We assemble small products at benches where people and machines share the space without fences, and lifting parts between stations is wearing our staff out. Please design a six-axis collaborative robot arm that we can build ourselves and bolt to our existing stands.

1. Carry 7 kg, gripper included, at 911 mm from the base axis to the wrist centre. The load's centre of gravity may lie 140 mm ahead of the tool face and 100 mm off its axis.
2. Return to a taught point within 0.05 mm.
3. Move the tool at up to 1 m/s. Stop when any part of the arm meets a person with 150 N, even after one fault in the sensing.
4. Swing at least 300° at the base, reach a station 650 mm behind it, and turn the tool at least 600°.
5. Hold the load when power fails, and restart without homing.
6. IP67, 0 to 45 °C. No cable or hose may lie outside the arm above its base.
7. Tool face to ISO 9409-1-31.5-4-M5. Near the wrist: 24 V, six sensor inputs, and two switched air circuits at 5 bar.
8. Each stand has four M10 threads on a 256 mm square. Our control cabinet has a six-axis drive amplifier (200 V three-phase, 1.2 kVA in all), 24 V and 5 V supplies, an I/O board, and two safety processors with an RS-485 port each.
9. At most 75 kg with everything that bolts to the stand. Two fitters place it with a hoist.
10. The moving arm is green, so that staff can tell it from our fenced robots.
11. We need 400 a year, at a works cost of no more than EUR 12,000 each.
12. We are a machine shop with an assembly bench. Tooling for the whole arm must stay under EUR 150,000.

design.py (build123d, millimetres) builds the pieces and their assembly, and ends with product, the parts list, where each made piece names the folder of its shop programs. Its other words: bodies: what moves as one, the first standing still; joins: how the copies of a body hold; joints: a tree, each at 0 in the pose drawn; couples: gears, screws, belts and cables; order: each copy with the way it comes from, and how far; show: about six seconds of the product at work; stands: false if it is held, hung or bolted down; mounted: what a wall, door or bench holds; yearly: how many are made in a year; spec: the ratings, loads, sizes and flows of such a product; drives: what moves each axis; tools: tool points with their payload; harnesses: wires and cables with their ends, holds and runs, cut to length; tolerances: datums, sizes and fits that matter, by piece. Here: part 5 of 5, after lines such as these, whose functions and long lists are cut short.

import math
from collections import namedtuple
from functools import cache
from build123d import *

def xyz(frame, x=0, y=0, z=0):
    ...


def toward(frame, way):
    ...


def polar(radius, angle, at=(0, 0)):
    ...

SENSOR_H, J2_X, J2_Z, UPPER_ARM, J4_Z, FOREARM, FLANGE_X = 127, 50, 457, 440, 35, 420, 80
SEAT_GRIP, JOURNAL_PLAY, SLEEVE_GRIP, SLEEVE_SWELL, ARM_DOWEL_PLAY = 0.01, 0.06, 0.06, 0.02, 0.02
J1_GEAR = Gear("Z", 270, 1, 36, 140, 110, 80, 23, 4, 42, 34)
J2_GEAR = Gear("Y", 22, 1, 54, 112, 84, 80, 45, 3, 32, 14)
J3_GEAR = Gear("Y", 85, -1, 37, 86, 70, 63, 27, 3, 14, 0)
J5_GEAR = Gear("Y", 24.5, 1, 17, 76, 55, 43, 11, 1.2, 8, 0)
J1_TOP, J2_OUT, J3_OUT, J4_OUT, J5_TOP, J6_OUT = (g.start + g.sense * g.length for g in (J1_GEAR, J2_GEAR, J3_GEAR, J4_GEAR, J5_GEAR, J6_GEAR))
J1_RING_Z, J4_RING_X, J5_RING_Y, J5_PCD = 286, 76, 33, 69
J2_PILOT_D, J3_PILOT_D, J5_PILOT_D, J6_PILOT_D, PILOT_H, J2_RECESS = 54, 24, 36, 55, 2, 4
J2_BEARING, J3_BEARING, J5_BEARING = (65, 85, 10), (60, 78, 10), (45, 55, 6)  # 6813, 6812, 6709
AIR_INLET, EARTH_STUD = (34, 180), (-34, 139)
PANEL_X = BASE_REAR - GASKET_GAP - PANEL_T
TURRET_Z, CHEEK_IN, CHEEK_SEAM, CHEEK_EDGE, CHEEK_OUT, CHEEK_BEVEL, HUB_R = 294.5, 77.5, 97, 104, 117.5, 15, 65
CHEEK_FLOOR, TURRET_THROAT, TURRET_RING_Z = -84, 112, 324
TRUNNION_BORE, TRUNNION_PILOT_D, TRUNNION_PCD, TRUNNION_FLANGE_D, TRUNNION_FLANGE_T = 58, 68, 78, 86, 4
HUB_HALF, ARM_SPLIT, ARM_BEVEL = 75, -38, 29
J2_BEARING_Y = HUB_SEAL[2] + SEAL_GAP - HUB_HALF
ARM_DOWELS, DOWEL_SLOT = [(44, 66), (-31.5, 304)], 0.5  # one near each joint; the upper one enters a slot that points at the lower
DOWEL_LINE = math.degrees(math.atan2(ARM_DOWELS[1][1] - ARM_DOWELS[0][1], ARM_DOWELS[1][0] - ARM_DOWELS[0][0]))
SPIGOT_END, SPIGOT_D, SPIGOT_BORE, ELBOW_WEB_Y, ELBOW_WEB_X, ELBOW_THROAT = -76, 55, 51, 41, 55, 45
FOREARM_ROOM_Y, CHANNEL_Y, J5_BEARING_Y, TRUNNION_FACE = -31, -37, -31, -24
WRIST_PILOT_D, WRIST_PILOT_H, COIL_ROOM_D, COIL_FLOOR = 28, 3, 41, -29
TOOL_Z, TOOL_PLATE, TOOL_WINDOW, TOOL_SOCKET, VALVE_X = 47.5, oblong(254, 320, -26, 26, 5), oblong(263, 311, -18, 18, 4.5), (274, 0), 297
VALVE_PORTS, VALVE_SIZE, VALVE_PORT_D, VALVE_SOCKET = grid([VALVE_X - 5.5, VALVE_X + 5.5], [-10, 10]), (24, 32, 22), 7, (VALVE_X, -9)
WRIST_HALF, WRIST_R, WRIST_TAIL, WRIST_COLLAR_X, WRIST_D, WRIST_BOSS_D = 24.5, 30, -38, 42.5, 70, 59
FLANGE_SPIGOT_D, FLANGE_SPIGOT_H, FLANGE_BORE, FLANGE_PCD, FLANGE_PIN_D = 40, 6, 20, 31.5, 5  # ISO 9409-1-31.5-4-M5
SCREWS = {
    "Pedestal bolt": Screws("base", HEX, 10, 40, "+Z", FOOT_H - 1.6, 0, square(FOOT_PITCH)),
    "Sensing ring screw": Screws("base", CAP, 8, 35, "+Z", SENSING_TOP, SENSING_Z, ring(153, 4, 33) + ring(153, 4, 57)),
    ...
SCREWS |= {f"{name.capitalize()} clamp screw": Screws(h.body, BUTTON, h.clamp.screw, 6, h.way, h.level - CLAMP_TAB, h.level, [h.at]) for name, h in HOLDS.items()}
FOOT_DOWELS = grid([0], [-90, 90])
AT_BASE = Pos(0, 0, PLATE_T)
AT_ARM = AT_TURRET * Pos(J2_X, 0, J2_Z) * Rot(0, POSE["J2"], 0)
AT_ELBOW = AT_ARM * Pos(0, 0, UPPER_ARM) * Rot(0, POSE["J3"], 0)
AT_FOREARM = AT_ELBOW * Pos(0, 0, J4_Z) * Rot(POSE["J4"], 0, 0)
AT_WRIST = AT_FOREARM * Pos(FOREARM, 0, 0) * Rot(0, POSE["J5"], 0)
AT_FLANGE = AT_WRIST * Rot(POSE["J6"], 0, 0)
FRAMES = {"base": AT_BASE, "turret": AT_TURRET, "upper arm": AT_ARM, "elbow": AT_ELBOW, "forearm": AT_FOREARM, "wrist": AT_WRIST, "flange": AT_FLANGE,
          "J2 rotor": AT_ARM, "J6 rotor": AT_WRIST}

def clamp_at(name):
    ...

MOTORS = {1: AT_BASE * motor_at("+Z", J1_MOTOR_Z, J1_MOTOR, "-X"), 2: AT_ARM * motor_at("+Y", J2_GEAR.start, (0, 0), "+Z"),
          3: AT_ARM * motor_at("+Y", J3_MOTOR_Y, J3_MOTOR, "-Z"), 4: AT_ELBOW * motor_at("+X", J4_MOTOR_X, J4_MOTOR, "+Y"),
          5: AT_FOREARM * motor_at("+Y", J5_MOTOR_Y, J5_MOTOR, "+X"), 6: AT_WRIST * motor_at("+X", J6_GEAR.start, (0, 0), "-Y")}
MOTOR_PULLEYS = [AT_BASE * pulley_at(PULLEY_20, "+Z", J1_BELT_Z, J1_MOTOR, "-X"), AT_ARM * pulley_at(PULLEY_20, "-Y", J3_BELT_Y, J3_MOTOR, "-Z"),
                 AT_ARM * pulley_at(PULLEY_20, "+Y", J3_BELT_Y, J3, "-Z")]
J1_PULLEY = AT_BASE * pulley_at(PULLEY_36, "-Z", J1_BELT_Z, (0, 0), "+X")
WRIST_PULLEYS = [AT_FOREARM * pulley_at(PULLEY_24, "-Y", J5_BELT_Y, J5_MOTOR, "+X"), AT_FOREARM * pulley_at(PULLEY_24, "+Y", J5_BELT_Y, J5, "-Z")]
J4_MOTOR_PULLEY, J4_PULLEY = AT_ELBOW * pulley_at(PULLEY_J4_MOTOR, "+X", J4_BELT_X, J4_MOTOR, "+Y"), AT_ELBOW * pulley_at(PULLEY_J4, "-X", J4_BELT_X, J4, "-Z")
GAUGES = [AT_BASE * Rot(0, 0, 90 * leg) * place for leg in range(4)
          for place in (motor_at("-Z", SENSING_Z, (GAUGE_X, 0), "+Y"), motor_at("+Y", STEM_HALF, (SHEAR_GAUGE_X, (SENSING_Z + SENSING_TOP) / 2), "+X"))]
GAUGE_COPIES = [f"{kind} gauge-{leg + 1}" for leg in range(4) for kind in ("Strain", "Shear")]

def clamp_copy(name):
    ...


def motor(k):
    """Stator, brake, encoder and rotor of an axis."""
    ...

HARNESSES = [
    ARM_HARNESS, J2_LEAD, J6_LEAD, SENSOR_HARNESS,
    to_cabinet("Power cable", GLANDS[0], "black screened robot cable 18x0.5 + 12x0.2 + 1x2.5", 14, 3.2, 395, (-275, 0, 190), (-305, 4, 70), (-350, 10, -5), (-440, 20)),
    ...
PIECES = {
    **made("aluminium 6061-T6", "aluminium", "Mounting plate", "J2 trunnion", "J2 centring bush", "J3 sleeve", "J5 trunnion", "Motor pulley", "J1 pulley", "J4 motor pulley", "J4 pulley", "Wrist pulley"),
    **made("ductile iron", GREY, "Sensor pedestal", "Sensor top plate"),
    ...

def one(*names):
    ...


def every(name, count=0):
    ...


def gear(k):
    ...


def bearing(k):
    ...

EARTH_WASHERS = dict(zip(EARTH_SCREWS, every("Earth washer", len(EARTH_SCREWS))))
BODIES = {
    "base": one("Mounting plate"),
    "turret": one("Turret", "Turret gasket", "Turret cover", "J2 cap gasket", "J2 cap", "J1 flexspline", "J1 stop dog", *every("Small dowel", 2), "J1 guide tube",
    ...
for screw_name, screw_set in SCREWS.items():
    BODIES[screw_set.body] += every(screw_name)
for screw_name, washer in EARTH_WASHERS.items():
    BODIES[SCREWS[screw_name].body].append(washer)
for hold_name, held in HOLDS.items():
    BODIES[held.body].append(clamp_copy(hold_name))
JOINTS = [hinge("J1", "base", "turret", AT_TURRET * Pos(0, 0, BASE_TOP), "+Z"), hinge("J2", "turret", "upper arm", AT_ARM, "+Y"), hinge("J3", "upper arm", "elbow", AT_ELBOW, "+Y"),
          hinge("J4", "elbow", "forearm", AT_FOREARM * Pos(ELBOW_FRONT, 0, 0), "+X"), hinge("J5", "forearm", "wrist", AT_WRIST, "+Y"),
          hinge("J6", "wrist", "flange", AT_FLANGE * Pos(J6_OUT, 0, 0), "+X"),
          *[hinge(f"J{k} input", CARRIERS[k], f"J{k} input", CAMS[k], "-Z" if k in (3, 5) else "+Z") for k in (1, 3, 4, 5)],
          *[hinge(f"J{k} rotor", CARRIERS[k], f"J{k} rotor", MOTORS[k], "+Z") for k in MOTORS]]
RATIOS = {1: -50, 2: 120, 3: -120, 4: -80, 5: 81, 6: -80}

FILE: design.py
COUPLES = [*[{"follows": f"J{k} rotor" if k in (2, 6) else f"J{k} input", "drive": f"J{k}", "ratio": ratio, "between": [gear(k)[3], gear(k)[0 if k in (2, 5) else 2]], "unit": True}
             for k, ratio in RATIOS.items()],
           {"follows": "J1 rotor", "drive": "J1 input", "between": ["Motor pulley-1", "J1 pulley-1"], "belt": "J1 belt-1"},
           {"follows": "J3 rotor", "drive": "J3 input", "between": ["Motor pulley-2", "Motor pulley-3"], "belt": "J3 belt-1"},
           {"follows": "J4 rotor", "drive": "J4 input", "between": ["J4 motor pulley-1", "J4 pulley-1"], "belt": "J4 belt-1"},
           {"follows": "J5 rotor", "drive": "J5 input", "between": ["Wrist pulley-1", "Wrist pulley-2"], "belt": "J5 belt-1"}]
RATINGS = {1: (76, 216, 300), 2: (150, 353, 240), 3: (70, 113, 250), 4: (19, 43, 450), 5: (19, 30, 440), 6: (10, 30, 450)}  # N m rated and peak, degrees a second
DRIVES = [{"joint": f"J{k}", "by": [motor(k)[0], motor(k)[3]], "rated": rated, "peak": peak, "speed": speed, "brake": True} for k, (rated, peak, speed) in RATINGS.items()]


# ---------------------------------------------------------------- Order of assembly
def first(*names):
    return {"put": one(*names)}


def fit(frame, way, travel, *names):
    return {"put": one(*names), "from": toward(frame, way), "travel": travel}


def steer(frame, moves, *names):
    return {"put": one(*names), "path": [toward(frame, move) for move in moves]}


def drive(*names, travel=60):
    return [fit(FRAMES[SCREWS[n].body] * SCREWS[n].frame, SCREWS[n].way, travel, *every(n)) for n in names]


def group(name, *steps):
    return {"group": name, "steps": list(steps)}


def motor_group(k, wheel, place, grub, *more):
    return group(f"J{k} drive", first(f"J{k} motor plate"), fit(MOTORS[k], "-Z", 40, *motor(k)), *drive(f"J{k} motor screw", travel=120),
                 fit(MOTORS[k], "+Z", 30, wheel), fit(place, "-X", 60, grub), *more)


def cover(name, gasket, screws, travel=60):
    s = SCREWS[screws]
    frame = FRAMES[s.body] * s.frame
    return [fit(frame, s.way, travel, gasket), fit(frame, s.way, travel, name), *drive(screws, travel=travel)]


def clamp_on(name, travel=50):
    return [fit(clamp_at(name), "+Z", travel, clamp_copy(name)), *drive(f"{name.capitalize()} clamp screw", travel=travel)]


def earth_on(name, travel=60):
    s = SCREWS[name]
    return [fit(FRAMES[s.body], s.way, travel, EARTH_WASHERS[name]), *drive(name, travel=travel)]


def belt_on(k, travel=60):
    return [{"put": one(f"J{k} belt"), "in_place": "wound"}, *drive(f"J{k} plate screw", travel=travel)]


# Bare metal joints of the shell (both feet, the arm's halves, the forearm's root, the gear seats, both trunnions, the head of the J2 stop key)
# and threads that go through it get flange sealant, which is not drawn
SENSOR_STEPS = [
    first("Mounting plate"), fit(AT_BASE, "+Z", 30, *every("Foot dowel", 2)), fit(AT_BASE, "+Z", 30, "Sensor pedestal"), *drive("Pedestal bolt", travel=110),
    *cover("Sensor box", "Sensor box gasket", "Sensor box screw", 80), fit(AT_BASE, "+Z", 80, "Sensor board"), *drive("Board screw", travel=80),
    group("gauged body", first("Sensing body"), fit(AT_BASE, "+Z", 20, "Sensor dowel-2"),
          *[steer(place, [(0, 0, 3), (0, 30 * (k % 2), 3 * (1 - k % 2))], GAUGE_COPIES[k]) for k, place in enumerate(GAUGES)], fit(AT_BASE, "-Z", 20, "Hub thermistor")),
    fit(AT_BASE, "-X", 100, "Sensor socket"), fit(AT_BASE, "+Z", 30, "Sensor dowel-1"), fit(AT_BASE, "+Z", 30, "@gauged body"), *drive("Sensing ring screw"),
    *[steer(AT_BASE, [(0, 0, 2), (-80, 0, 0)], name) for name in ("Sensor lid gasket", "Sensor box lid")], *drive("Sensor lid screw", travel=90),
    fit(AT_BASE, "+Z", 40, "Sensor seal"), fit(AT_BASE, "+Z", 40, "Sensor top plate"), *drive("Sensing hub screw"), fit(AT_BASE, "+Z", 30, "Foot dowel-3", "Foot dowel-4")]
SHOULDER = group(
    "shoulder", first("Turret"),
    group("J1 gear", first(*gear(1)), fit(AT_BASE, "+Z", 90, "J1 guide tube"), *drive("J1 tube screw"), fit(AT_BASE, "-Z", 60, *every("Small dowel", 2)),
          fit(AT_BASE, "-Z", 40, "J1 pulley"), fit(J1_PULLEY, "-X", 70, "Pulley set screw-4")),
    fit(AT_BASE, "-Z", 60, "@J1 gear"), *drive("J1 output screw", travel=90), fit(AT_BASE, "-Z", 70, "J1 stop dog"), *drive("J1 dog screw", travel=90),
    group("base", first("Base"), fit(AT_BASE, "+Z", 50, "J1 stop slider"), fit(AT_BASE, "+Z", 50, *every("J1 stop buffer", 2)),
          fit(AT_BASE, "+Z", 40, "J1 stop keeper"), *drive("J1 keeper screw"), fit(AT_BASE, "+Z", 20, "J1 lip seal")),
    fit(AT_BASE, "-Z", 80, "@base"), *drive("J1 deck screw", travel=170),
    motor_group(1, "Motor pulley-1", MOTOR_PULLEYS[0], "Pulley set screw-1", fit(AT_BASE, "-Z", 120, "Cable bracket-1"), *drive("Base bracket screw", travel=120)),
    fit(AT_BASE, "-Z", 150, "@J1 drive"), *belt_on(1, 140))
UPPER_ARM_STEPS = group(
    "upper arm", first("Upper arm"),
    fit(AT_ARM, "+Y", 70, *gear(2)), fit(AT_ARM, "+Y", 40, "J2 lip seal"), *drive("J2 gear screw", travel=100), fit(AT_ARM, "-Y", 110, *motor(2)), *drive("J2 motor screw", travel=100),
    *drive("J2 cam screw"), fit(AT_ARM, "+Y", 40, "Gear sealing cap-1"), *clamp_on("shank", 110),
    fit(AT_ARM, "-Y", 170, *gear(3)), fit(AT_ARM, "-Y", 120, "J3 lip seal"), *drive("J3 gear screw"), fit(AT_ARM, "-Y", 120, *every("J3 stop buffer", 2)),
    group("elbow", first("Elbow housing"), fit(AT_ELBOW, "+X", 20, "J4 lip seal"), fit(AT_ELBOW, "+Y", 40, "J3 stop pin"), fit(AT_ELBOW, "-Y", 30, "J3 sleeve")),
    fit(AT_ARM, "-Y", 120, "@elbow"), *drive("J3 output screw", travel=150),
    group("support", first("Upper arm support"), fit(AT_ARM, "+Y", 50, *bearing(3)), fit(AT_ARM, "+Y", 40, "Spigot lip seal"), fit(AT_ARM, "-Y", 40, *bearing(2)),
          fit(AT_ARM, "-Y", 40, "Hub lip seal"), fit(AT_ARM, "-Y", 40, *every("J2 stop buffer", 2))),
    fit(AT_ARM, "-Y", 60, *every("Arm dowel", 2)), fit(AT_ARM, "-Y", 60, "@support"), *drive("Support screw", "Fork screw", travel=80),
    # The J3 gear screws get their torque only now, after a turn through the travel has settled the gear in its seat, in line with the support bearing
    fit(AT_ARM, "+Y", 30, "Motor pulley-3"), fit(MOTOR_PULLEYS[2], "-X", 70, "Pulley set screw-3"),
    motor_group(3, "Motor pulley-2", MOTOR_PULLEYS[1], "Pulley set screw-2"), fit(AT_ARM, "+Y", 130, "@J3 drive"), *belt_on(3))

FOREARM_STEPS = group(
    "forearm", first("Forearm"), fit(AT_FOREARM, "+Y", 30, "J5 lip seal"),
    group("wrist", first("Wrist housing"),
          group("J6 drive", first(*gear(6)), fit(AT_WRIST, "-X", 30, *motor(6)), *drive("J6 motor screw", travel=90), *drive("J6 cam screw"),
                fit(AT_WRIST, "+X", 20, "Gear sealing cap-2")),
          fit(AT_WRIST, "+X", 90, "@J6 drive"), *drive("J6 gear screw"),
          # The dowel is pressed home to its head while the loose flange lies on an anvil; the head slides into the gear, whose bearing takes no press force
          group("pinned flange", first("Tool flange"), fit(AT_FLANGE, "-X", 20, "Flange dowel")),
          fit(AT_WRIST, "+X", 20, "@pinned flange"), *drive("Flange screw")),
    fit(AT_WRIST, "+X", 120, "@wrist"), fit(AT_FOREARM, "+Y", 40, *gear(5)), *drive("J5 gear screw"), *drive("J5 output screw", travel=90),
    fit(AT_FOREARM, "-Y", 30, "Wrist lip seal"), fit(AT_FOREARM, "-Y", 30, *bearing(5)), fit(AT_FOREARM, "-Y", 40, "J5 trunnion"), *drive("J5 trunnion screw"),
    # As at J3, the gear's screws get their torque once the support bearing has centred it
    fit(AT_FOREARM, "-Y", 20, "J5 coil guide"), fit(AT_FOREARM, "+Y", 20, "Wrist pulley-2"), fit(WRIST_PULLEYS[1], "-X", 60, "Wrist set screw-4"),
    motor_group(5, "Wrist pulley-1", WRIST_PULLEYS[0], "Wrist set screw-3"), fit(AT_FOREARM, "+Y", 100, "@J5 drive"), *belt_on(5),
    group("extension", first("Forearm extension"), fit(AT_FOREARM, "+X", 20, "Small dowel-3")),
    fit(AT_FOREARM, "-X", 30, "@extension"), *drive("Extension screw", travel=110), fit(AT_FOREARM, "-X", 20, *every("Blanking plug", 4)),
    group("J4 gear", first(*gear(4)), fit(AT_FOREARM, "+X", 80, "J4 guide tube"), *drive("J4 tube screw"), fit(AT_FOREARM, "-X", 30, "J4 pulley"), fit(J4_PULLEY, "-X", 50, "Wrist set screw-2")),
    fit(AT_FOREARM, "-X", 30, "@J4 gear"), *drive("J4 output screw", travel=80))
ORDER = [
    *SENSOR_STEPS, SHOULDER, fit(AT_BASE, "+Z", 30, "@shoulder"),
    *[steer(AT_BASE, [(0, 0, 40), (2 * x, 2 * y, 0)], name) for name, (x, y) in zip(every("Base bolt"), SCREWS["Base bolt"].points)],
    UPPER_ARM_STEPS, steer(AT_ARM, [(0, (HUB_HALF - CHEEK_IN) / 2, 0), (0, 0, 200)], "@upper arm"), fit(AT_ARM, "+Y", 60, "J2 centring bush"), *drive("J2 output screw"),
    # The trunnion has play in the cheek, and its screws get their torque once the bearing has centred it
    fit(AT_ARM, "-Y", 70, "J2 trunnion"), *drive("J2 trunnion screw"), fit(AT_ARM, "-Y", 70, "J2 stop key"), *drive("J2 stop screw"),
    FOREARM_STEPS, fit(AT_ELBOW, "+X", 90, "@forearm"), *drive("J4 gear screw", travel=150),
    motor_group(4, "J4 motor pulley", J4_MOTOR_PULLEY, "Wrist set screw-1"), fit(AT_ELBOW, "-X", 130, "@J4 drive"), *belt_on(4, 120),
    fit(AT_BASE, "+Y", 90, "Battery box"), *drive("Battery box screw"),
    # The harness is threaded here; its clamps and earth screws close on it afterwards
    *clamp_on("base", 90), *earth_on("Base earth screw"), *clamp_on("cheek"), *earth_on("Turret earth screw"), *clamp_on("waist", 70), *clamp_on("fork"),
    *earth_on("Elbow earth screw", 80), *earth_on("Forearm earth screw"),
    group("elbow clamp", first("Cable bracket-2"), *clamp_on("elbow")), fit(AT_ELBOW, "-X", 110, "@elbow clamp"), *drive("Elbow bracket screw", travel=110),
    steer(AT_FOREARM, [(0, -20, 0), (0, 0, 20), (0, -60, 0)], clamp_copy("belly")), *drive("Belly clamp screw", travel=80), *clamp_on("nose"), *clamp_on("wrist"),
    group("tool plate", first("Tool plate"), fit(AT_FOREARM, "-Z", 20, "Tool plate gasket"), fit(AT_FOREARM, "-Z", 20, "Valve block"), *drive("Valve screw"), fit(AT_FOREARM, "+Z", 30, "Tool socket"),
          fit(AT_FOREARM, "-Z", 40, "Tool socket nut")),
    fit(AT_FOREARM, "+Z", 60, "@tool plate"), *drive("Tool plate screw"),
    group("connector plate", first("Connector plate"), fit(AT_BASE, "-X", 30, "Main socket"), *drive("Connector screw"), fit(AT_BASE, "-X", 70, "Air inlet"),
          *earth_on("Plate earth screw")),
    *cover("@connector plate", "Connector gasket", "Connector plate screw", 100),
    fit(AT_BASE, "+Y", 90, *every("Cell", 4)), *cover("Battery lid", "Battery gasket", "Battery lid screw", 90),
    *cover("J2 cap", "J2 cap gasket", "J2 cap screw"), *cover("Turret cover", "Turret gasket", "Turret cover screw"),
    *cover("Right arm cover", "Arm gasket-1", "Right arm cover screw"), *cover("Left arm cover", "Arm gasket-2", "Left arm cover screw"),
    *cover("Elbow cover", "Elbow gasket", "Elbow cover screw"),
    group("lined cover", first("Right forearm cover"), fit(AT_FOREARM, "+Y", 20, "Slip film")),
    *cover("@lined cover", "Forearm gasket-1", "Right forearm cover screw"), *cover("Left forearm cover", "Forearm gasket-2", "Left forearm cover screw"), *drive("Nose screw"),
    fit(AT_BASE, "-X", 90, "Sensor plug"), *earth_on("Earth screw"), fit(AT_BASE, "-X", 90, "Main plug")]

PRESSED = [("J1 lip seal", "Base"), ("J2 lip seal", "J2 circular spline"), ("J3 lip seal", "J3 circular spline"), ("Spigot lip seal", "Upper arm support"),
           ("Hub lip seal", "Upper arm support"), ("J4 lip seal", "Elbow housing"), ("J5 lip seal", "Forearm"), ("Wrist lip seal", "Forearm"),
           ("Gear sealing cap-1", "J2 flexspline"), ("Gear sealing cap-2", "J6 flexspline"), *[(plug, "Forearm extension") for plug in every("Blanking plug", 4)],
           ("J2 bearing outer ring", "Upper arm support"), ("J3 bearing outer ring", "Upper arm support"), ("J5 bearing outer ring", "Forearm"), ("J3 sleeve", "Elbow housing"),
           # Plain dowels and lip seals are drawn at their nominal size, without the oversize that they are sold with
           *zip(every("Foot dowel", 4), 2 * ["Mounting plate"] + 2 * ["Sensor top plate"]), *zip(every("Sensor dowel", 2), ("Sensor pedestal", "Sensing body")),
           *[(pin, "Upper arm") for pin in every("Arm dowel", 2)], *[(pin, "J1 flexspline") for pin in every("Small dowel", 2)], ("Small dowel-3", "Forearm extension"),
           ("J3 stop pin", "Elbow housing"), ("Flange dowel", "Tool flange")]
GLUED = [("Sensor seal", "Sensor pedestal"), ("Slip film", "Right forearm cover"), *[(g, "Sensing body") for g in [*GAUGE_COPIES, "Hub thermistor"]],
         # The long buffers are bonded at their far ends only, and stay free to shorten
         *[(b, casting) for k, casting in enumerate(("Base", "Upper arm support", "Upper arm"), 1) for b in every(f"J{k} stop buffer", 2)]]

def close(at, size, position):
    return {"at": at, "size": size, "position": position}


def journal(bearing_size, z):
    """Before anodising; the seal's lip runs on it too."""
    return {"at": [(bearing_size[0] - JOURNAL_PLAY) / 2, 0, z], "size": "js6", "ra": 0.4}


def arm_tolerances(side, *features):
    """Both halves count from their joint face, the lower dowel and the flank of the upper one."""
    lower, upper = ([x, ARM_SPLIT + 3 * side, z] for x, z in (ARM_DOWELS[0], polar(2.5, DOWEL_LINE + 90, ARM_DOWELS[1])))
    return {"datums": [[0, ARM_SPLIT, 2.5 - HUB_R], lower, upper], "features": [{"at": lower, "size": "H7"}, *features]}


product = {
    "name": "Six-axis collaborative robot arm, 7 kg at 911 mm, on a base force sensor",
    "yearly": 400,
    "pieces": PIECES,
    "bodies": BODIES,
    "joins": [[*one(*pair), "press"] for pair in PRESSED] + [[*one(*pair), "glue"] for pair in GLUED] + [["Main plug-1", "Main socket-1", "snap"]],
    "joints": JOINTS,
    "couples": COUPLES,
    "drives": DRIVES,
    "tools": [{"on": "Tool flange-1", "at": xyz(AT_FLANGE, FLANGE_X), "payload_kg": 7}],
    "harnesses": HARNESSES,
    "order": ORDER,
    "show": [{"move": {"J2": 25, "J3": -12, "J5": -13}, "seconds": 1},
             {"move": {"J1": 40, "J2": -25, "J3": -35, "J4": 90, "J5": 30, "J6": 180}, "seconds": 1.6},
             {"move": {"J1": 95, "J2": 32, "J3": -25, "J4": 0, "J5": -7, "J6": -190}, "seconds": 1.8},
             {"move": {"J1": 0, "J2": 0, "J3": 0, "J5": 0, "J6": 0}, "seconds": 1.6}],
    "stands": False,
    "mounted": ["Mounting plate-1"],
    "spec": {"grams": 67800, "volts": 200, "watts": 1200, "ip": 67, "celsius": [0, 45],  # 60.6 kg for the robot and 7.2 kg for its plate
             "mates": [["Tool flange-1", "PCD 31.5"]],
             "flows": [{"of": "air", "bar": 5, "in": xyz(AT_BASE, PANEL_X - 14, *AIR_INLET), "out": xyz(AT_FOREARM, *VALVE_PORTS[-1], TOOL_Z + 5), "bore": 2}]},
    "tolerances": {
        "Mounting plate": {"features": [{"at": [*at, -5], "size": "H7"} for at in FOOT_DOWELS]},
        "Base": {"features": [{"at": [-J1_GEAR.race_d / 2, 0, J1_GEAR.start + 5], "size": "H8"}]},
        "Turret": {"datums": [[J2_X, J2_OUT, J2_Z + 40], [J2_X, J2_OUT + 5, J2_Z + J2_PILOT_D / 2]],
                   "features": [close([J2_X, CHEEK_FLOOR + 3, J2_Z + TRUNNION_PILOT_D / 2], "H7", 0.03)]},
        "Upper arm": arm_tolerances(1, close([J2_GEAR.outer_d / 2, J2_GEAR.start + 25, 0], "H8", 0.08), close([J3_GEAR.outer_d / 2, J3_GEAR.start - 10, UPPER_ARM], "H8", 0.08),
                                    {"at": [J2_GEAR.outer_d / 2 - 1, J2_GEAR.start, 9], "place": 0.1}),
        "Upper arm support": arm_tolerances(-1, close([J2_BEARING[1] / 2, J2_BEARING_Y + 5, 0], "js6", 0.06), close([J3_BEARING[1] / 2, SPIGOT_END + 5, UPPER_ARM], "js6", 0.06),
                                            {"at": [J2_BEARING[1] / 2 - 1.5, J2_BEARING_Y + J2_BEARING[2], 0], "place": 0.1}),
        "Elbow housing": {"datums": [[0, J3_OUT, 30], [0, J3_OUT - 3, J3_PILOT_D / 2]], "features": [close([0, SPIGOT_END + 9, SPIGOT_D / 2], "js7", 0.04)]},
        "Forearm": {"datums": [[FOREARM + J5_PCD / 2, J5_RING_Y, 0], [FOREARM + J5_GEAR.outer_d / 2, J5_RING_Y + 4, 0]],
                    "features": [close([FOREARM + J5_BEARING[1] / 2, J5_BEARING_Y - 3, 0], "js6", 0.03)]},
        "J2 trunnion": {"features": [journal(J2_BEARING, 20)]},
        "J3 sleeve": {"features": [journal(J3_BEARING, 9), {"at": [SPIGOT_D / 2, 0, 9], "size": "H6"}]},
        "J5 trunnion": {"features": [journal(J5_BEARING, 6)]},
        "Wrist housing": {"features": [{"at": [0, s * (WRIST_HALF - 1.5), d / 2], "size": "H7"} for s, d in ((1, J5_PILOT_D), (-1, WRIST_PILOT_D))]},
        "Tool flange": {"datums": [[J6_OUT, WRIST_D / 2 - 5, 0], [FLANGE_X - 2, FLANGE_BORE / 2, 0]],
                        "features": [{"at": [FLANGE_X - 2, FLANGE_BORE / 2, 0], "size": "H7"}, {"at": [FLANGE_X - 2, FLANGE_SPIGOT_D / 2, 0], "size": "h8"},
                                     {"at": [FLANGE_X - 2, 0, FLANGE_PCD / 2], "size": "H7", "position": 0.03}]}},
}
